Subject: Drone frame kits for technical schools

Dear design office,

We buy equipment for our region's technical schools. Their pupils build and fly a small first-person-view drone with six rotors. We are tendering for its bare frame, as a kit, 3,000 a year. Motors, electronics and batteries come under other contracts.

It is of the 310 mm class, taken as the mean distance between opposite motors. Assembled, the frame must fit a locker tray of 370 x 370 x 110 mm and weigh no more than 240 g.

It carries 560 g in all: six motors of 5 N thrust, with M3 holes at 16 x 19 mm or M2 holes at 12 x 16 mm; 127 mm propellers, at least 15 mm apart; six speed controllers; a battery of 110 x 36 x 28 mm and 190 g; boards with M3 holes on a 30.5 mm square or at 35.5 x 61.5 mm; a 32 mm square pilot's camera with M2 holes on a 28 mm square; and a 74 g action camera, whose picture the rotors must not shake. The pilot's lens is 20 mm across and reaches 25 mm forward. It must not touch first in a nose-down landing.

Beginners fly from damp, mown grass. Allow 35 mm under the body, and a 3 g landing on one foot that also skids with half that force. Crash damage must be repaired in 15 minutes with small hand tools, and schools should stock few kinds of spare. Bare solder joints will touch the frame and must not short through it. Receiver and video transmitter sit inside and need their range.

Price decides the award: aim for 20 euros a kit, packed, before tax. We expect the usual model-aircraft firm, with moulding, machining, laser cutting, woodworking, 3D printing, sheet metal and circuit board work in house or nearby, and dealers for small hardware.

Kind regards,
Schools Purchasing Office

# The design

**What a beginner does to it**

With a 220 g frame the drone takes off at 780 g. Six motors give 30 N against a weight of 7.7 N, so flight loads are mild: 5 N at the end of each arm. Landing is worse. At 3 g on one foot the ground pushes up with 3 x 9.81 x 0.78 = 23.0 N, and the skid adds 11.5 N sideways. Those two forces size the arms.

**Six propellers round a long body**

I measure x across and y toward the tail, from the midpoint between the middle motors. A regular hexagon would put the front motors at x = 77.5 mm. Their propellers would then reach in to x = 14 mm and cut into any body wide enough for the boards. I therefore spread the front pair to 198 mm and keep the rear pair at 154 mm, as the body ends well ahead of the rear propellers. The diagonals are 315, 302 and 315 mm, a mean of about 311 mm. The closest motors are 144.7 mm apart, which leaves 17.7 mm between propellers. The front ones clear the top plate by about 8 mm.

The middle arms sweep back by 17.2 degrees from root to motor. Straight ones would put their inner bolts 5 mm from the nearest holes of a flight controller centred at y = -18.4, and the arms would cover those holes.

**An insulating sheet at a tender price**

Carbon laminate is stiffer, but it conducts, screens the aerials and costs several times as much. Aluminium also conducts, and in the same thickness would add about 70 g to the 162 g of sheet parts, taking the frame past 240 g. Plywood swells on damp grass. Moulded nylon needs a tool for each shape, which 3,000 kits a year must pay for.

I choose FR4 glass-epoxy, with 340 MPa in bending and 18 GPa stiffness. Eight flat shapes go down a circuit board line as boards without copper: masked black, drilled and routed, with no tooling. The router asks for 1 mm inside corners and slots at least 2 mm wide; tighter corner reliefs are drilled.

**Arms that break one at a time**

A single plate with six arms has the fewest joints, but one crash scraps all of it. I use separate arms, each symmetrical about its centre line, so left and right are one spare. There are three kinds: front, middle and rear.

All have the same motor pad, with a 9 mm shaft hole, oblong M3 holes for 16 to 19 mm and diagonal M2 slots for 12 to 16 mm. Windows lighten each arm and leave an island round the leg.

**The middle arm sets the thickness**

The leg stands 42.2 mm inboard of the motor. The most stressed section of the middle arm is at the triangular window by the root, 75.4 mm from the leg. Lift and skid together give 23.0 x 75.4 + 11.5 x 51.5 = 2,326 N mm. The net section is 13 mm wide and 3 mm thick, so the stress is 2,326 / 19.5 = 119 MPa. I estimate 179 MPa at the window's corners, still to be tested. A 2 mm arm would multiply that by 2.25, to 403 MPa, and break. A leg under the motor would raise the nominal 119 MPa to 169 MPa.

The arms are 3 mm laminate, a stock sheet, but one to ask for, as board lines often keep 3.2 mm instead. The exact 3 mm matters to the posts, as follows.

**Two plates and two lengths of post**

Each arm root lies between a 2 mm belly plate and a 2 mm clamp plate. A middle arm has two bolts 14.2 mm apart. A front arm has a bolt and a post screw, and a rear arm two bolts and a post screw. The plates take the bending as a pair of forces: 2.4 N m over the 19 mm from plate edge to inner bolt is about 125 N. The clamp plate's edge also takes the 23 N of lift, so it sees about 148 N.

Body posts of 30 mm stand on the clamp plate. The nose posts stand on the belly, so they must be 30 + 2 + 3 = 35 mm, a stock length. Posts and legs are catalogue aluminium standoffs, tapped M3. Bare posts could short two solder joints, so each post wears a thin silicone tube, 5 mm inside and stretched over the 5.5 mm standoff. The tube is 0.5 mm shorter than its post, so that the plates clamp metal and not rubber, yet keep the tube from sliding off. All six weigh about 2 g.

Legs of 40 mm would leave 33 mm under the bolt ends; 50 mm leaves 43 mm. The skid bends a leg at its top with 11.5 x 50 = 575 N mm. Over the 2.45 mm to its rim that pries with 235 N, well below the clamp force of a tight M3 screw.

**A nose that guards the lens**

An upright camera plate stands in slots between belly and top plate. Its tabs are 6 mm wide below and 7 mm above, so it cannot go in upside down. Its middle stands 0.1 mm taller than the posts, so the plates nip it with an estimated 40 N. The 32 mm camera has 0.75 mm of air above and below. Belly and top plate both run on to y = -184.8 mm, about 6 mm beyond the lens. A top plate that ended at y = -163.7 would save about 5 g, but upside down the lens would stand 15 mm ahead of it, unguarded.

**Action camera and battery on top**

A rigid camera mount would pass on rotor vibration. A small tray floats on four bought rubber balls, 6 mm above the top plate. Behind it are 135 mm of plate for the 110 mm battery. The strap slots are 42 mm apart inside, for a pack 36 mm wide. Hung under the belly, the pack would be nearer the ground in a hard landing.

**Boards and wires**

Boards stand on the clamp plate. Their screws go in before the belly is fitted. The heads lie in the 3 mm gap below the clamp plate, and a 2 mm key reaches them through the belly. Speed controllers are tied to the arms, at notches on the front and rear ones, and their leads run along the arms to the boards.

**Building it and changing an arm**

Ten M3 bolts go up through the upturned clamp plate, then the arms, belly and lock nuts. Posts and legs follow, with removable thread locker. The frame is turned onto its legs, the tubes are pushed onto the posts, the camera plate is stood in its slots, and the top plate with its tray closes the body with six screws.

To change an arm, take off the top plate, undo that arm's nuts and any post screw, lift out the bolts and slide it from between the plates. No arm bolt lies under a 36 mm board, but a long board covers the inner middle ones and overlaps the inner rear ones, and must come off first.

**Check against the brief**

Two changes asked for below are not yet in the model: it lacks the insulating covers on legs, screws, arm bolts and nuts, and the closer holes or gauge that would set the arms.

- Class: met, mean about 311 mm.
- Locker tray: met, 332 x 328 x 97 mm.
- Mass: not yet shown, with about 220 g as the sum of the pieces. That leaves 240 - 220 = 20 g for insulating covers and the scatter of the sheet, so a finished frame must be weighed.
- Propeller gap: not yet assured. As drawn it is 17.7 mm at the closest pair, against 15 mm. But plates and arms both have 3.2 mm holes, so an arm can shift 0.2 mm either way at each M3 bolt. That swings a front motor by 0.2 + 76 x 0.4 / 9.7 = 3.3 mm and a middle one by 0.2 + 125.6 x 0.4 / 14.2 = 3.7 mm, which can close the gap to about 11.4 mm. Closer holes, or a gauge that sets the arms while they are tightened, must be worked out before release. Six-inch propellers would strike.
- Motor, board and camera holes, and battery room: met. Motor slots span 16 to 19 mm for M3 and 12 to 16 mm for M2, board holes lie at 30.5 mm square and 35.5 x 61.5 mm, camera holes at 28 mm square, and the battery of 110 x 36 mm has 135 x 42 mm.
- Payload of 560 g and thrust of 5 N: met by calculation; 30 N lifts 7.7 N, and thrust puts 5 x 117.6 / 19.5 = 30 MPa in a middle arm, against 340 MPa.
- 3 g landing with skid: 179 MPa estimated against 340 MPa, to be tested.
- Ground clearance: met, 43 mm.
- Lens in a nose-down landing: met right way up and upside down. The lens ends at y = -179, so belly and top plate both stand 184.8 - 179 = 5.8 mm ahead of it.
- Steady action camera picture, radio range and 15-minute repair: to be tested.
- Few spares: met, three kinds of arm.
- No shorts: met on the sheet parts, missed on the legs, screws, arm bolts and nuts. These are metal, and must get insulating covers before release, because a short across the battery can start a fire. What holds a cover on a button head only 1.65 mm high, and still lets the 2 mm key in, has to be worked out. So has what keeps a tube on a leg, whose foot is free and drags through the grass. The posts have their tubes. The hold of tubes and covers, their resistance to sharp solder joints, and the time they cost in a repair, must be tested.
- Damp grass: met for the laminate, anodised aluminium and zinc-plated bolts, screws and nuts. Blackened screws could rust if put away wet.
- 3,000 a year: met by untooled routing and stock hardware.
- Price: not costed. Quotes for sheet parts, hardware and packing must be added up against the 20 euros before we tender. Glass-epoxy, no tooling, shared left and right arms and stock hardware serve it.

The main trade-off is softness. Full thrust lifts a middle arm by an estimated 4.9 mm, and with a 30 g motor it rings at (1/2π)√(1,020/0.030) = 29 Hz, so the controller's tuning needs flight tests. The long nose and action camera also make the drone nose-heavy. Even flush with the tail, the pack has its centre at y = -28, ahead of the rotors' centre at y = -3, so the front motors work harder.

design.py (build123d, millimetres) builds the pieces and their assembly, and ends with product, the parts list, where each made piece names the folder of its shop programs. Its other words: joins: how the copies of a body hold; order: each copy with the way it comes from, and how far; carries: the load of its use; yearly: how many are made in a year; spec: the ratings, loads, sizes and flows of such a product; tools: tool points with their payload.

FILE: design.py
"""Glass fibre frame of a 310 mm FPV hexacopter, as it is sold: without motors, boards or battery.

The frame's own coordinates: x across, y toward the tail, zero midway between the middle motors;
z runs from the top plate's outer face toward the legs. It lies on its back.
"""
import math

from build123d import *


# Glass-epoxy sheet without copper, and what the router leaves in it
ARM_T = 3  # stock laminate; with the clamp plate it makes up the 5 mm between the two lengths of post
PLATE_T = 2
INSIDE_R = 1  # inside corners of windows and outlines
SLOT_W = 2  # slots for ties and straps
RELIEF_D = 1.2  # corner reliefs of tabs and their slots
M3, M3_HOLE, M2_HOLE = 3, 3.2, 2.2
M3_PITCH = 0.5

# Rotor axes of the right side (x, y), and each arm's sweep toward the tail
FRONT_MOTOR, FRONT_SWEEP = (99, -135), -23.5
MIDDLE_MOTOR, MIDDLE_SWEEP = (151, 0), 17.2
REAR_MOTOR, REAR_SWEEP = (77, 126), 58.5

# Motor pad. An arm's zero is its rotor axis, and its root lies toward -x
PAD_HALF = 12.5
PAD_NOSE, PAD_NOSE_R = 16.4, 14
PAD_CORNER, PAD_SHOULDER = 10.5, -9
PAD_BULGE, PAD_BULGE_R = 0.8, 4
NECK = (-14, 8.4)
SHAFT_HOLE = 9
MOTOR_M3 = (16, 19)  # the standard 16 x 19 mm M3 pattern of 22xx motors, either way round
MOTOR_M2 = 16  # the standard 12 x 16 mm M2 pattern of 18xx motors

# Truss of the arms
LEG_AT = -42.2
TRUSS_HALF, TRUSS_R = 6.1, 3
ISLAND = (LEG_AT, 4.8, 6)  # the side windows give way to the leg
TRUSS_OUTER = [(-22.4, TRUSS_HALF), (-36, 1.15, TRUSS_R)]  # a side window's corners, outboard and inboard of the island
TRUSS_INNER = [(-49, 1.4, TRUSS_R), (-63.5, TRUSS_HALF)]
FRONT_TRUSS_INNER = [(-48.5, 1.3, TRUSS_R), (-54.4, 3.4, 1.5), (-54.4, 6.5, 1.5)]
NECK_TRIANGLE = (-16.4, -30.5, 4.6)  # base, apex, half width
TWIN_TRIANGLES = [(-68, -54, 4.6), (-70.3, -84.3, 4.6)]
FRONT_TRIANGLE = (-67.5, -54, 2.6)
MIDDLE_TRIANGLE = (-118.6, -106.5, 3.5)
SPARE_HOLE_AT = -96

# Arm roots: half width, tie notch (from, to, half width), fasteners, and where the plates begin
FRONT_HALF, FRONT_NOTCH = 9, (-58.4, -69.4, 7.7)
FRONT_BOLTS, FRONT_POST, FRONT_LOBE = [(-85.7, 0)], (-76, 0), -71.2
MIDDLE_HALF = 9.7
MIDDLE_BOLTS, MIDDLE_LOBE = [(-125.6, 0), (-139.8, 0)], -120.6
REAR_HALF, REAR_NOTCH = 9.6, (-98.8, -111, 7.4)
REAR_BOLTS, REAR_POST, REAR_LOBE = [(-116.2, 5.8), (-129.2, 0)], (-116.2, -5.8), -112
ROOT_END, ROOT_TAPER, ROOT_R = 4.5, 15, 3  # the roots' ends between the plates
TONGUE_L, TONGUE_HALF = 6.5, 4  # a root ends in a tongue, which leaves 7 mm across at each board hole for an M3 head, nut or spacer

# Outline of the body plates
BODY_HALF = 26.7
TAIL_Y = 32.2
MIDDLE_LOBE_Y = (-19.3, -58.3)
FRONT_LOBE_Y = (-88.8, -117.4)
FLARE_Y, SHELF_HALF = (-150.3, -157.3), 30
NOSE_Y, NOSE_R = -184.8, 3.5
NOSE_POST = (24, -159)

# Openings of the belly plate: windows are (width, length, corner radius), slots are (x, from y, to y)
BOARD_Y = -18.4
BOARD_SQUARE = 30.5  # the standard M3 square of flight controllers and power boards
LONG_BOARD = (35.5, 61.5)
BOARD_ACCESS_D = 20
TAIL_WINDOW_Y, TAIL_WINDOW = 6, (25, 8, 3.5)
LADDER_Y, LADDER_PITCH, LADDER_COUNT, LADDER_WINDOW = -89.3, 18.9, 5, (25, 13, 3)
BELLY_SLOTS = [(14.2, -8.2, -28.2), (19, -61, -88), (17, -128.6, -150.8)]
NOSE_HOLE_Y, NOSE_HOLE_D = -143.7, 14.5
LEAD_WINDOW_Y, LEAD_WINDOW = -157.5, (19.6, 6.5, 3)
SHELF_SLOT_Y, SHELF_SLOT = -165, (21.5, 3)
SHELF_WINDOW_AT, SHELF_WINDOW = (14, -175.2), (20.8, 12, 4)

# Clamp plate
CLAMP_NOSE_Y = -109
CLAMP_TAIL_WINDOW_Y, CLAMP_TAIL_WINDOW = 4.4, (21.5, 7.6, 3)
SPINE_HALF = 3.5
CLAMP_HOLE_Y, CLAMP_HOLE_D = -39.7, 17
CLAMP_R = 2.5
CLAMP_REAR_WINDOW = [(SPINE_HALF, -9.5), (12, -3.5), (20, -22.5), (13.5, -27.5), (SPINE_HALF, -27.5)]
CLAMP_FRONT_WINDOW = [(SPINE_HALF, -54.5), (16.5, -54.5), (21.2, -59), (21.2, -87.5), (15, -93.7), (SPINE_HALF, -86.4)]
CLAMP_FORK_WINDOW = [(0, -94), (14.5, -103), (-14.5, -103)]

# Top plate
TOP_TAIL_Y, TOP_TAIL_R = 27, 2.5
EAR_R, EAR_BLEND = 4.2, 5
LATTICE_Y, LATTICE_PITCH, LATTICE_CROSSES = -1, 43.5, 3
LATTICE_BAR, LATTICE_HALF, LATTICE_R = 6, 17.7, 2
LATTICE_ENDS = (22.3, -106.4)
TOP_SLOT_X, TOP_SLOT_L, TOP_SLOT_Y = 22, 26.5, (4, -34.3, -71.8, -130)
DIAMOND_HALF, DIAMOND_R = 18, 5

# Camera plate, for a 32 mm board camera
CAMERA_Y = -155
TAB_INNER_X, BELLY_TAB_W = 12, 6
TOP_TAB_W = 7  # too wide for the belly's slots, so that the plate goes in only the right way up
TAB_PLAY = 0.3  # in its slot, both ways: room for the mask and for the scatter of sheet and router
TAB_LEAD = 0.5  # leads a tab into its slot
CAMERA_W = 43
CAMERA_NIP = 0.05  # the shoulders between the tabs stand proud of the nose posts, so belly and top plate spring onto them with about 40 N
CAMERA_CORNER_GAP = 0.2  # the corners stay clear, as the plates cannot give so near the posts
LENS_D = 22
CAMERA_SQUARE = 28  # the standard M2 square of a 32 mm board camera

# Action camera tray and its damper balls
TRAY_Y, DAMPER_SQUARE = -131.3, 34
DAMPER_D, DAMPER_BORE, DAMPER_HOLE = 9.5, 4.2, 6.5
DAMPER_FLANGE, DAMPER_GAP, DAMPER_BALL_D = 1.5, 6, 10
DAMPER_GRIP = 0.2  # a free damper's neck is this much over its hole, and its groove this much under the plate
LENS_Y = DAMPER_FLANGE / 2  # the board camera sits midway between the belly and the dampers' flanges
TRAY_HALF, TRAY_LUG_R, TRAY_R, TRAY_HOLE_D = 23, 5.5, 3, 5
TRAY_WAIST = [(TRAY_HALF, 12), (12.5, 8)]  # takes the camera's strap
TRAY_END = [(7, 20), (13, TRAY_HALF)]
TRAY_TRIANGLE = (16.5, 8.5, 8)  # base, apex, half width

# Legs and posts: bought round M3 standoffs in stock lengths
LEG_D, LEG_L = 5.5, 50
POST_D, BODY_POST_L = 5.5, 30
NOSE_POST_L = BODY_POST_L + PLATE_T + ARM_T
END_CHAMFER, MOUTH_CHAMFER = 0.3, 0.2
TUBE_WALL, TUBE_SHORT = 0.45, 0.5  # insulating tube as stretched over a standoff, and cut shorter than it, so that the plates clamp the metal
THREAD_L, TAP_DRILL_L = 8, 9.5
TAP_DRILL_D, DRILL_POINT = M3 - M3_PITCH, 118
TAP_DRILL_TIP = TAP_DRILL_D / 2 / math.tan(math.radians(DRILL_POINT / 2))

# ISO 7380 M3 button screws and ISO 10511 M3 lock nuts
LONG_SCREW_L, SHORT_SCREW_L = 12, 8
HEAD_D, HEAD_H, HEAD_RIM, HEAD_TOP_D, KEY_AF, KEY_DEPTH = 5.7, 1.65, 0.25, 2.6, 2, 1.1
NUT_AF, NUT_HEX_H, NUT_H, NUT_COLLAR_D, NUT_RING_D = 5.5, 2.4, 4, 5.3, 3.9

# Levels of the stack
CLAMP_Z = PLATE_T + BODY_POST_L
ARM_Z = CLAMP_Z + PLATE_T
BELLY_Z = ARM_Z + ARM_T
NUT_Z = BELLY_Z + PLATE_T
TRAY_Z = -DAMPER_GAP - PLATE_T
DAMPER_END = DAMPER_GAP / 2 + PLATE_T + DAMPER_FLANGE

FRONT, MIDDLE, REAR = (FRONT_MOTOR, FRONT_SWEEP), (MIDDLE_MOTOR, MIDDLE_SWEEP), (REAR_MOTOR, REAR_SWEEP)


def on_arm(arm, point):
    """Where a point of a right arm lies in the frame."""
    motor, sweep = arm
    place = Vector(motor) + Vector(point).rotate(Axis.Z, sweep)
    return place.X, place.Y


def both_sides(points):
    return [(side * x, y) for x, y in points for side in (1, -1)]


BOLTS = both_sides([on_arm(arm, bolt) for arm, bolts in ((FRONT, FRONT_BOLTS), (MIDDLE, MIDDLE_BOLTS), (REAR, REAR_BOLTS)) for bolt in bolts])
EAR_POSTS, TAIL_POSTS = both_sides([on_arm(FRONT, FRONT_POST)]), both_sides([on_arm(REAR, REAR_POST)])
BODY_POSTS = EAR_POSTS + TAIL_POSTS
NOSE_POSTS = both_sides([NOSE_POST])
LEGS = both_sides([on_arm(arm, (LEG_AT, 0)) for arm in (FRONT, MIDDLE, REAR)])
DAMPERS = both_sides([(DAMPER_SQUARE / 2, TRAY_Y + way * DAMPER_SQUARE / 2) for way in (1, -1)])


def rounded(corners, radius=0):
    """A face through corners (x, y), rounded to radius; a third value is that corner's own radius."""
    with BuildSketch() as face:
        with BuildLine():
            FilletPolyline(*[c[:2] for c in corners], radius=[c[2] if len(c) > 2 else radius for c in corners], close=True)
        make_face()
    return face.sketch


def mirrored(side):
    """The corners of a plate's right side, then those of its left."""
    return [*side, *[(-x, y, *r) for x, y, *r in reversed(side)]]


def flipped(side):
    """The same corners on the other side of the x axis, on the way back."""
    return [(x, -y, *r) for x, y, *r in reversed(side)]


def triangle(base, apex, half):
    """A truss window that points along x."""
    return rounded([(base, half), (apex, 0), (base, -half)], INSIDE_R)


def corners_near(sketch, points, reach):
    return [v for v in sketch.vertices() if any(math.dist((v.X, v.Y), p) < reach for p in points)]


def notched(half, notch):
    """An arm's edge past its tie notch."""
    start, end, floor = notch
    return [(start, half), (start, floor, INSIDE_R), (end, floor, INSIDE_R), (end, half)]


def arm_sketch(edge, bolts, inner_truss):
    """What all arms share: motor pad, truss round the leg, and a root that narrows to a tongue round its inner bolt."""
    end = bolts[-1][0] - ROOT_END
    root = [(end + ROOT_TAPER, edge[-1][1], ROOT_R), (end + TONGUE_L, TONGUE_HALF, ROOT_R), (end, TONGUE_HALF, ROOT_R)]
    side = [(PAD_CORNER, PAD_HALF), (PAD_SHOULDER, PAD_HALF), (*NECK, INSIDE_R), *edge, *root]
    with BuildSketch() as arm:
        add(rounded([(PAD_NOSE, 0, PAD_NOSE_R), *side, *flipped(side)]))
        with GridLocations(0, 2 * (PAD_HALF + PAD_BULGE - PAD_BULGE_R), 1, 2):
            Circle(PAD_BULGE_R)
        fillet(corners_near(arm, [(0, PAD_HALF), (0, -PAD_HALF)], PAD_BULGE_R), PAD_BULGE_R)
        Circle(SHAFT_HOLE / 2, mode=Mode.SUBTRACT)
        for angle in (45, -45):
            SlotCenterToCenter(MOTOR_M2, M2_HOLE, rotation=angle, mode=Mode.SUBTRACT)
        with PolarLocations(sum(MOTOR_M3) / 4, 4):
            SlotCenterToCenter((MOTOR_M3[1] - MOTOR_M3[0]) / 2, M3_HOLE, mode=Mode.SUBTRACT)
        add(triangle(*NECK_TRIANGLE), mode=Mode.SUBTRACT)
        window = rounded([*TRUSS_OUTER, ISLAND, *inner_truss], INSIDE_R)
        add(window, mode=Mode.SUBTRACT)
        mirror(window, Plane.XZ, mode=Mode.SUBTRACT)
        with Locations((LEG_AT, 0), *bolts):
            Circle(M3_HOLE / 2, mode=Mode.SUBTRACT)
    return arm.sketch


def make_front_arm():
    with BuildPart() as arm:
        extrude(arm_sketch(notched(FRONT_HALF, FRONT_NOTCH), [FRONT_POST, *FRONT_BOLTS], FRONT_TRUSS_INNER), ARM_T)
        extrude(triangle(*FRONT_TRIANGLE), ARM_T, mode=Mode.SUBTRACT)
    return arm.part


def make_middle_arm():
    with BuildPart() as arm:
        extrude(arm_sketch([(MIDDLE_LOBE, MIDDLE_HALF)], MIDDLE_BOLTS, TRUSS_INNER), ARM_T)
        with BuildSketch():
            for sizes in (*TWIN_TRIANGLES, MIDDLE_TRIANGLE):
                add(triangle(*sizes))
            with Locations((SPARE_HOLE_AT, 0)):
                Circle(M3_HOLE / 2)
        extrude(amount=ARM_T, mode=Mode.SUBTRACT)
    return arm.part


def make_rear_arm():
    with BuildPart() as arm:
        extrude(arm_sketch(notched(REAR_HALF, REAR_NOTCH), [REAR_POST, *REAR_BOLTS], TRUSS_INNER), ARM_T)
        with BuildSketch():
            for sizes in TWIN_TRIANGLES:
                add(triangle(*sizes))
        extrude(amount=ARM_T, mode=Mode.SUBTRACT)
    return arm.part


def hollow_end(corner, y):
    """The disc that hollows a plate's end from corner to corner, as far as y in the middle."""
    rise = corner[1] - y
    radius = (corner[0] ** 2 + rise**2) / (2 * rise)
    with BuildSketch() as disc:
        with Locations((0, y + radius)):
            Circle(abs(radius))
    return disc.sketch


# The side that belly and clamp plate share: a lobe over each arm's root, cut square to the arm
LOBES = [
    on_arm(REAR, (REAR_LOBE, REAR_HALF)),
    (BODY_HALF, on_arm(REAR, (REAR_LOBE, -REAR_HALF))[1]),
    (BODY_HALF, MIDDLE_LOBE_Y[0], INSIDE_R),
    on_arm(MIDDLE, (MIDDLE_LOBE, MIDDLE_HALF)),
    on_arm(MIDDLE, (MIDDLE_LOBE, -MIDDLE_HALF)),
    (BODY_HALF, MIDDLE_LOBE_Y[1], INSIDE_R),
    (BODY_HALF, FRONT_LOBE_Y[0], INSIDE_R),
    on_arm(FRONT, (FRONT_LOBE, FRONT_HALF)),
    on_arm(FRONT, (FRONT_LOBE, -FRONT_HALF)),
]


# The nose that belly and top plate share, so that the lens is guarded either way up
NOSE = [(BODY_HALF, FLARE_Y[0], NOSE_R), (SHELF_HALF, FLARE_Y[1], NOSE_R), (SHELF_HALF, NOSE_Y, NOSE_R)]


def stack_holes():
    """Holes that belly and clamp plate share: arm bolts, post screws and both board patterns.

    A board stands on the clamp plate alone. Its screws' heads lie between the plates, and the 2 mm key reaches them through the belly's holes.
    """
    with BuildSketch() as holes:
        with Locations(*BOLTS, *BODY_POSTS):
            Circle(M3_HOLE / 2)
        with Locations((0, BOARD_Y)):
            for pattern in ((BOARD_SQUARE, BOARD_SQUARE), LONG_BOARD):
                with GridLocations(*pattern, 2, 2):
                    Circle(M3_HOLE / 2)
    return holes.sketch


def tab_places(tab_w, y):
    return both_sides([(TAB_INNER_X + tab_w / 2, y)])


def nose_openings(tab_w):
    """Openings of both belly and top plate: post holes, lead window, and tab slots. These are relieved in their long sides, so that their ends locate the tabs."""
    length, width = tab_w + TAB_PLAY, PLATE_T + TAB_PLAY
    with BuildSketch() as openings:
        with Locations(*NOSE_POSTS):
            Circle(M3_HOLE / 2)
        with Locations((0, LEAD_WINDOW_Y)):
            RectangleRounded(*LEAD_WINDOW)
        with Locations(*tab_places(tab_w, CAMERA_Y)):
            Rectangle(length, width)
            with GridLocations(length - RELIEF_D, width, 2, 2):
                Circle(RELIEF_D / 2)
    return openings.sketch


def make_belly_plate():
    with BuildPart() as plate:
        with BuildSketch():
            add(rounded(mirrored([*LOBES, (BODY_HALF, FRONT_LOBE_Y[1], INSIDE_R), *NOSE])))
            add(hollow_end(LOBES[0], TAIL_Y), mode=Mode.SUBTRACT)
        extrude(amount=PLATE_T)
        with BuildSketch():
            with Locations((0, TAIL_WINDOW_Y)):
                RectangleRounded(*TAIL_WINDOW)
            with Locations((0, BOARD_Y)):
                Circle(BOARD_ACCESS_D / 2)
            with Locations((0, LADDER_Y)), GridLocations(0, LADDER_PITCH, 1, LADDER_COUNT):
                RectangleRounded(*LADDER_WINDOW)
            for x, start, end in BELLY_SLOTS:
                with Locations(*both_sides([(x, (start + end) / 2)])):
                    SlotOverall(start - end, SLOT_W, rotation=90)
            with Locations((0, NOSE_HOLE_Y)):
                Circle(NOSE_HOLE_D / 2)
            with Locations((0, SHELF_SLOT_Y)):
                SlotOverall(*SHELF_SLOT)
            with Locations(*both_sides([SHELF_WINDOW_AT])):
                RectangleRounded(*SHELF_WINDOW)
        extrude(amount=PLATE_T, mode=Mode.SUBTRACT)
        extrude(stack_holes(), PLATE_T, mode=Mode.SUBTRACT)
        extrude(nose_openings(BELLY_TAB_W), PLATE_T, mode=Mode.SUBTRACT)
    return plate.part


def make_clamp_plate():
    with BuildPart() as plate:
        with BuildSketch():
            add(rounded(mirrored(LOBES)))
            add(hollow_end(LOBES[0], TAIL_Y), mode=Mode.SUBTRACT)
            add(hollow_end(LOBES[-1], CLAMP_NOSE_Y), mode=Mode.SUBTRACT)
        extrude(amount=PLATE_T)
        with BuildSketch():
            add(rounded(CLAMP_REAR_WINDOW, CLAMP_R))
            add(rounded(CLAMP_FRONT_WINDOW, CLAMP_R))
            mirror(about=Plane.YZ)
            add(rounded(CLAMP_FORK_WINDOW, INSIDE_R))
            with Locations((0, CLAMP_TAIL_WINDOW_Y)):
                RectangleRounded(*CLAMP_TAIL_WINDOW)
            with Locations((0, CLAMP_HOLE_Y)):
                Circle(CLAMP_HOLE_D / 2)
        extrude(amount=PLATE_T, mode=Mode.SUBTRACT)
        extrude(stack_holes(), PLATE_T, mode=Mode.SUBTRACT)
    return plate.part


def diamond(half, radius):
    return rounded([(half, 0), (0, half), (-half, 0), (0, -half)], radius)


def lattice():
    """The top plate's windows: bars at 45 degrees cross on the centre line."""
    gap = LATTICE_BAR / math.sqrt(2)  # from a crossing to the windows' points
    crosses = [LATTICE_Y - k * LATTICE_PITCH for k in range(LATTICE_CROSSES)]
    with BuildSketch() as windows:
        with Locations(*[(0, y) for y in crosses]):
            add(rounded([(gap, 0), (LATTICE_HALF, gap - LATTICE_HALF), (LATTICE_HALF, LATTICE_HALF - gap)], LATTICE_R))
        mirror(about=Plane.YZ)
        with Locations(*[(0, y - LATTICE_PITCH / 2) for y in crosses[:-1]]):
            add(diamond(LATTICE_PITCH / 2 - gap, LATTICE_R))
        for base, apex in zip(LATTICE_ENDS, (crosses[0] + gap, crosses[-1] - gap)):
            add(rounded([(0, apex), (base - apex, base), (apex - base, base)], LATTICE_R))
    return windows.sketch


def make_top_plate():
    with BuildPart() as plate:
        with BuildSketch() as outline:
            add(rounded(mirrored([(BODY_HALF, TOP_TAIL_Y, TOP_TAIL_R), *NOSE])))
            with Locations(*EAR_POSTS):
                Circle(EAR_R)
            fillet(corners_near(outline, EAR_POSTS, EAR_R + INSIDE_R), EAR_BLEND)
        extrude(amount=PLATE_T)
        extrude(lattice(), PLATE_T, mode=Mode.SUBTRACT)
        with BuildSketch():
            with Locations((0, TRAY_Y)):
                add(diamond(DIAMOND_HALF, DIAMOND_R))
            with Locations(*both_sides([(TOP_SLOT_X, y) for y in TOP_SLOT_Y])):
                SlotOverall(TOP_SLOT_L, SLOT_W, rotation=90)
            with Locations(*DAMPERS):
                Circle(DAMPER_HOLE / 2)
            with Locations(*BODY_POSTS):
                Circle(M3_HOLE / 2)
        extrude(amount=PLATE_T, mode=Mode.SUBTRACT)
        extrude(nose_openings(TOP_TAB_W), PLATE_T, mode=Mode.SUBTRACT)
    return plate.part


def make_camera_plate():
    """Its +y edge meets the belly."""
    shoulder = NOSE_POST_L / 2 + CAMERA_NIP
    with BuildPart() as plate:
        with BuildSketch():
            Rectangle(CAMERA_W, NOSE_POST_L - 2 * CAMERA_CORNER_GAP)
            Rectangle(2 * TAB_INNER_X, 2 * shoulder)
            for way, tab_w in ((1, BELLY_TAB_W), (-1, TOP_TAB_W)):
                with Locations(*tab_places(tab_w, way * NOSE_POST_L / 2)):
                    RectangleRounded(tab_w, 2 * PLATE_T, TAB_LEAD)
                with Locations(*tab_places(tab_w, way * shoulder)), GridLocations(tab_w + RELIEF_D, 0, 2, 1):
                    Circle(RELIEF_D / 2, mode=Mode.SUBTRACT)  # reliefs at the tabs' roots
        extrude(amount=PLATE_T)
        with BuildSketch(), Locations((0, LENS_Y)):
            Circle(LENS_D / 2)
            with GridLocations(CAMERA_SQUARE, CAMERA_SQUARE, 2, 2):
                Circle(M2_HOLE / 2)
        extrude(amount=PLATE_T, mode=Mode.SUBTRACT)
    return plate.part


def make_camera_tray():
    lugs = [(x, y - TRAY_Y) for x, y in DAMPERS]
    quarter = [*TRAY_END, (TRAY_HALF, TRAY_HALF, TRAY_LUG_R), *TRAY_WAIST]
    with BuildPart() as tray:
        extrude(rounded(mirrored(quarter + flipped(quarter)), TRAY_R), PLATE_T)
        with BuildSketch():
            Circle(TRAY_HOLE_D / 2)
            with Locations(*lugs):
                Circle(DAMPER_HOLE / 2)
            for angle in (90, -90):
                add(triangle(*TRAY_TRIANGLE), rotation=angle)
        extrude(amount=PLATE_T, mode=Mode.SUBTRACT)
    return tray.part


def standoff(diameter, length):
    """Bought round standoff along z, tapped M3 at both ends."""
    with BuildPart() as post:
        Cylinder(diameter / 2, length, align=(Align.CENTER, Align.CENTER, Align.MIN))
        chamfer(post.edges().filter_by(GeomType.CIRCLE), END_CHAMFER)
        with BuildSketch(Plane.XZ):
            for end, way in ((0, 1), (length, -1)):
                bore = [(0, 0), (M3 / 2 + MOUTH_CHAMFER, 0), (M3 / 2, MOUTH_CHAMFER), (M3 / 2, THREAD_L), (TAP_DRILL_D / 2, THREAD_L), (TAP_DRILL_D / 2, TAP_DRILL_L), (0, TAP_DRILL_L + TAP_DRILL_TIP)]
                Polygon(*[(r, end + way * depth) for r, depth in bore][::way], align=None)
        revolve(axis=Axis.Z, mode=Mode.SUBTRACT)
    return post.part


def make_leg():
    return standoff(LEG_D, LEG_L)


def make_nose_post():
    return standoff(POST_D, NOSE_POST_L)


def make_body_post():
    return standoff(POST_D, BODY_POST_L)


def insulating_tube(diameter, length):
    """Bought silicone tube along z, as stretched over a standoff of this diameter and length."""
    with BuildPart() as tube:
        with BuildSketch():
            Circle(diameter / 2 + TUBE_WALL)
            Circle(diameter / 2, mode=Mode.SUBTRACT)
        extrude(amount=length - TUBE_SHORT)
    return tube.part


def make_nose_post_tube():
    return insulating_tube(POST_D, NOSE_POST_L)


def make_body_post_tube():
    return insulating_tube(POST_D, BODY_POST_L)


def make_damper():
    """Bought rubber damper ball: a hollow bulb between two grooves that each take a plate."""
    neck, seat, bore = (DAMPER_HOLE + DAMPER_GRIP) / 2, DAMPER_GAP / 2, DAMPER_BORE / 2
    shoulder, lip = (neck + DAMPER_D / 2) / 2, seat + PLATE_T - DAMPER_GRIP
    with BuildPart() as damper:
        with BuildSketch(Plane.XZ):
            with BuildLine():
                Polyline((bore, seat), (bore, DAMPER_END), (DAMPER_D / 2, DAMPER_END), (DAMPER_D / 2, lip), (neck, lip), (neck, seat), (shoulder, seat))
                mirror(about=Plane.XZ)
                ThreePointArc((shoulder, seat), (DAMPER_BALL_D / 2, 0), (shoulder, -seat))
                ThreePointArc((bore, seat), (DAMPER_BALL_D / 2 - DAMPER_FLANGE, 0), (bore, -seat))
            make_face()
        revolve(axis=Axis.Z)
    return damper.part


def button_screw(length):
    with BuildPart() as screw:
        with BuildSketch(Plane.XZ):
            with BuildLine():
                Polyline((HEAD_TOP_D / 2, HEAD_H), (0, HEAD_H), (0, -length), (TAP_DRILL_D / 2, -length), (M3 / 2, M3_PITCH / 2 - length), (M3 / 2, 0), (HEAD_D / 2, 0), (HEAD_D / 2, HEAD_RIM))
                RadiusArc((HEAD_D / 2, HEAD_RIM), (HEAD_TOP_D / 2, HEAD_H), -M3)
            make_face()
        revolve(axis=Axis.Z)
        with BuildSketch(Plane.XY.offset(HEAD_H)):
            RegularPolygon(KEY_AF / 2, 6, major_radius=False)
        extrude(amount=-KEY_DEPTH, mode=Mode.SUBTRACT)
    return screw.part


def make_long_screw():
    return button_screw(LONG_SCREW_L)


def make_short_screw():
    return button_screw(SHORT_SCREW_L)


def make_lock_nut():
    with BuildPart() as nut:
        Cylinder(NUT_AF / math.sqrt(3), NUT_HEX_H, align=(Align.CENTER, Align.CENTER, Align.MIN))
        chamfer(nut.edges().filter_by(GeomType.CIRCLE), END_CHAMFER)
        with BuildSketch():
            RegularPolygon(NUT_AF / 2, 6, major_radius=False)
        extrude(amount=NUT_HEX_H, mode=Mode.INTERSECT)
        Cylinder(NUT_COLLAR_D / 2, NUT_H, align=(Align.CENTER, Align.CENTER, Align.MIN))
        fillet(nut.edges().sort_by(Axis.Z)[-1], M3_PITCH)
        with Locations((0, 0, NUT_H)):
            CounterBoreHole(M3 / 2, NUT_RING_D / 2, END_CHAMFER)
    return nut.part


REST = Vector(0, DAMPERS[0][1] + DAMPER_D / 2, TRAY_Z - DAMPER_FLANGE)
LEAN = math.degrees(math.atan2(-HEAD_H - REST.Z, TAIL_POSTS[0][1] + HEAD_TOP_D / 2 - REST.Y))
POSE = Pos(0, 0, -REST.rotate(Axis.X, -LEAN).Z) * Rot(-LEAN, 0, 0)
UP = tuple(Vector(0, 0, 1).rotate(Axis.X, -LEAN))
DOWN = tuple(-Vector(UP))
HEAD_DOWN = (180, 0, 0)


def at(point, z, turn=(0, 0, 0)):
    return POSE * Location((*point, z), turn)


def arm_places(arm):
    (x, y), sweep = arm
    return [at((x, y), ARM_Z, (0, 0, sweep)), at((-x, y), ARM_Z, (0, 0, 180 - sweep))]


if __name__ == "__main__":
    front_arm, middle_arm, rear_arm = make_front_arm(), make_middle_arm(), make_rear_arm()
    leg, nose_post, body_post, damper = make_leg(), make_nose_post(), make_body_post(), make_damper()
    nose_post_tube, body_post_tube = make_nose_post_tube(), make_body_post_tube()
    long_screw, short_screw, lock_nut = make_long_screw(), make_short_screw(), make_lock_nut()
    assembly = Compound(children=[
        at((0, 0), BELLY_Z) * make_belly_plate(),  # Belly plate-1
        at((0, 0), CLAMP_Z) * make_clamp_plate(),  # Clamp plate-1
        at((0, 0), 0) * make_top_plate(),  # Top plate-1
        at((0, CAMERA_Y + PLATE_T / 2), PLATE_T + NOSE_POST_L / 2, (90, 0, 0)) * make_camera_plate(),  # Camera plate-1
        at((0, TRAY_Y), TRAY_Z) * make_camera_tray(),  # Camera tray-1
        *[place * front_arm for place in arm_places(FRONT)],  # Front arm
        *[place * middle_arm for place in arm_places(MIDDLE)],  # Middle arm
        *[place * rear_arm for place in arm_places(REAR)],  # Rear arm
        *[at(p, BELLY_Z) * leg for p in LEGS],  # Leg
        *[at(p, PLATE_T) * nose_post for p in NOSE_POSTS],  # Nose post
        *[at(p, PLATE_T) * body_post for p in BODY_POSTS],  # Body post
        *[at(p, PLATE_T + TUBE_SHORT) * nose_post_tube for p in NOSE_POSTS],  # Nose post tube
        *[at(p, PLATE_T + TUBE_SHORT) * body_post_tube for p in BODY_POSTS],  # Body post tube
        *[at(p, -DAMPER_GAP / 2) * damper for p in DAMPERS],  # Damper
        *[at(p, CLAMP_Z, HEAD_DOWN) * long_screw for p in BOLTS],  # Arm bolt
        *[at(p, NUT_Z) * long_screw for p in BODY_POSTS],  # Long screw
        *[at(p, NUT_Z) * short_screw for p in NOSE_POSTS],  # Short screw
        *[at(p, ARM_Z, HEAD_DOWN) * short_screw for p in LEGS],  # Short screw
        *[at(p, 0, HEAD_DOWN) * short_screw for p in BODY_POSTS + NOSE_POSTS],  # Short screw
        *[at(p, NUT_Z) * lock_nut for p in BOLTS],  # Lock nut
    ])


def copies(name, first, last):
    return [f"{name}-{k}" for k in range(first, last + 1)]


def bought_standoff(diameter, length, colour):
    return {
        "bought": f"round aluminium standoff M3 x {length}, female-female, outside {diameter}",
        "material": "aluminium 6061-T6",
        "finish": f"{colour} anodised aluminium",
        "threads": [{"male": False, "d": M3, "pitch": M3_PITCH, "from": [0, 0, end], "to": [0, 0, end + way * THREAD_L]} for end, way in ((0, 1), (length, -1))],
    }


def bought_tube(length, grams):
    return {"bought": f"silicone tube 5 x 6, cut to {length - TUBE_SHORT}", "material": "rubber", "finish": "black rubber", "grams": grams}


def skidding(arm, side):
    """A hard landing on one foot that also skids outward along its arm, so that both forces bend the root the same way."""
    outward = Vector(side, 0).rotate(Axis.Z, side * arm[1]).rotate(Axis.X, -LEAN)
    force = LANDING * (Vector(DOWN) + SKID * outward)
    return force.length, tuple(force.normalized())


LAMINATE = "FR4"  # woven glass-epoxy, 340 MPa or more in bending; black on both faces and grey where it is cut
SATIN_BLACK = "#1b1b1d plastic"
FRAME_KG = 0.22
PAYLOAD_KG = 0.56
ACTION_CAMERA_KG = 0.074
GRAVITY = 9.81
THRUST = 5  # newtons of one 2204 motor with a five-inch propeller
JOLT = 3 * GRAVITY  # newtons a kilogram in a hard landing, an estimate
LANDING = JOLT * (FRAME_KG + PAYLOAD_KG)  # newtons, all on one leg
SKID = 0.5  # the share of it that drags the foot sideways
SIDEWAYS = (1, 0, 0)
BOARD_SEAT = tuple(at((0, BOARD_Y), CLAMP_Z).position)

product = {
    "name": "310 mm glass fibre FPV hexacopter frame",
    "yearly": 3000,
    "pieces": {
        "Belly plate": {"folder": "belly_plate", "material": LAMINATE, "finish": SATIN_BLACK},
        "Clamp plate": {"folder": "clamp_plate", "material": LAMINATE, "finish": SATIN_BLACK},
        "Top plate": {"folder": "top_plate", "material": LAMINATE, "finish": SATIN_BLACK},
        "Camera plate": {"folder": "camera_plate", "material": LAMINATE, "finish": SATIN_BLACK},
        "Camera tray": {"folder": "camera_tray", "material": LAMINATE, "finish": SATIN_BLACK},
        "Front arm": {"folder": "front_arm", "material": LAMINATE, "finish": SATIN_BLACK},
        "Middle arm": {"folder": "middle_arm", "material": LAMINATE, "finish": SATIN_BLACK},
        "Rear arm": {"folder": "rear_arm", "material": LAMINATE, "finish": SATIN_BLACK},
        "Leg": {**bought_standoff(LEG_D, LEG_L, "#b8323f"), "grams": 2.9},
        "Nose post": {**bought_standoff(POST_D, NOSE_POST_L, "#38383c"), "grams": 1.9},
        "Body post": {**bought_standoff(POST_D, BODY_POST_L, "#38383c"), "grams": 1.6},
        "Nose post tube": bought_tube(NOSE_POST_L, 0.35),
        "Body post tube": bought_tube(BODY_POST_L, 0.3),
        "Damper": {"bought": "rubber anti-vibration damper ball 10 x 13 for 6.5 mm holes", "material": "rubber", "finish": "black rubber", "grams": 0.6},
        "Arm bolt": {"bought": "ISO7380 M3x12", "finish": "zinc steel"},
        "Long screw": {"bought": "ISO7380 M3x12", "finish": "zinc steel"},
        "Short screw": {"bought": "ISO7380 M3x8", "finish": "zinc steel"},
        "Lock nut": {"bought": "ISO10511 M3", "finish": "zinc steel"},
    },
    # The dampers' rubber flanges are folded and pulled through the holes, and then grip the plates
    "joins": [[ball, plate, "snap"] for ball in copies("Damper", 1, 4) for plate in ("Top plate-1", "Camera tray-1")],
    "order": [
        {"put": ["Clamp plate-1"]},
        {"put": copies("Arm bolt", 1, 10), "from": DOWN, "travel": 15},  # their heads stand on keys in a fixture until the nuts are on
        {"put": copies("Front arm", 1, 2) + copies("Middle arm", 1, 2) + copies("Rear arm", 1, 2), "from": UP, "travel": 15},
        {"put": ["Belly plate-1"], "from": UP, "travel": 15},
        {"put": copies("Lock nut", 1, 10), "from": UP, "travel": 10},
        {"put": copies("Body post", 1, 4) + copies("Nose post", 1, 2), "from": DOWN, "travel": 15},
        {"put": copies("Long screw", 1, 4) + copies("Short screw", 1, 2), "from": UP, "travel": 15},
        {"put": copies("Leg", 1, 6), "from": UP, "travel": 15},
        {"put": copies("Short screw", 3, 8), "from": DOWN, "travel": 12},
        # From here on the frame stands on its legs, so that tubes, camera plate and lid go in from above
        {"put": copies("Body post tube", 1, 4) + copies("Nose post tube", 1, 2), "from": DOWN, "travel": 40},
        {"put": ["Camera plate-1"], "from": DOWN, "travel": 40},
        {"group": "lid", "steps": [
            {"put": ["Camera tray-1"]},
            {"put": copies("Damper", 1, 4), "from": UP, "travel": 12},
            {"put": ["Top plate-1"], "from": UP, "travel": 12},
        ]},
        {"put": ["@lid"], "from": DOWN, "travel": 20},
        {"put": copies("Short screw", 9, 14), "from": DOWN, "travel": 20},
    ],
    "tools": [{"on": "Clamp plate-1", "at": BOARD_SEAT, "payload_kg": PAYLOAD_KG}],
    "carries": [{"on": ["Belly plate-1"], "newtons": GRAVITY * PAYLOAD_KG}],
    "spec": {
        "grams": round(1000 * FRAME_KG),  # an estimate
        "size": [332, 328, 97],
        "mates": [["Clamp plate-1", f"holes {BOARD_SQUARE}"], ["Camera plate-1", f"holes {CAMERA_SQUARE}"]],
        "loads": [
            *[
                {"on": f"{name} arm-{k}", "newtons": THRUST, "way": DOWN, "at": tuple(place.position)}
                for name, arm in (("Front", FRONT), ("Middle", MIDDLE), ("Rear", REAR))
                for k, place in enumerate(arm_places(arm), 1)
            ],
            *[
                {"on": f"Leg-{k}", "newtons": newtons, "way": way, "at": tuple(at(foot, BELLY_Z + LEG_L).position)}
                for k, (foot, arm, side) in enumerate(zip(LEGS, (FRONT, FRONT, MIDDLE, MIDDLE, REAR, REAR), (1, -1) * 3), 1)
                for newtons, way in ((LANDING, DOWN), (SKID * LANDING, SIDEWAYS), skidding(arm, side))
            ],
            {"on": "Clamp plate-1", "newtons": JOLT * PAYLOAD_KG, "way": UP, "at": BOARD_SEAT},
            {"on": "Camera tray-1", "newtons": JOLT * ACTION_CAMERA_KG, "way": UP, "at": tuple(at((0, TRAY_Y), TRAY_Z).position)},
        ],
    },
}
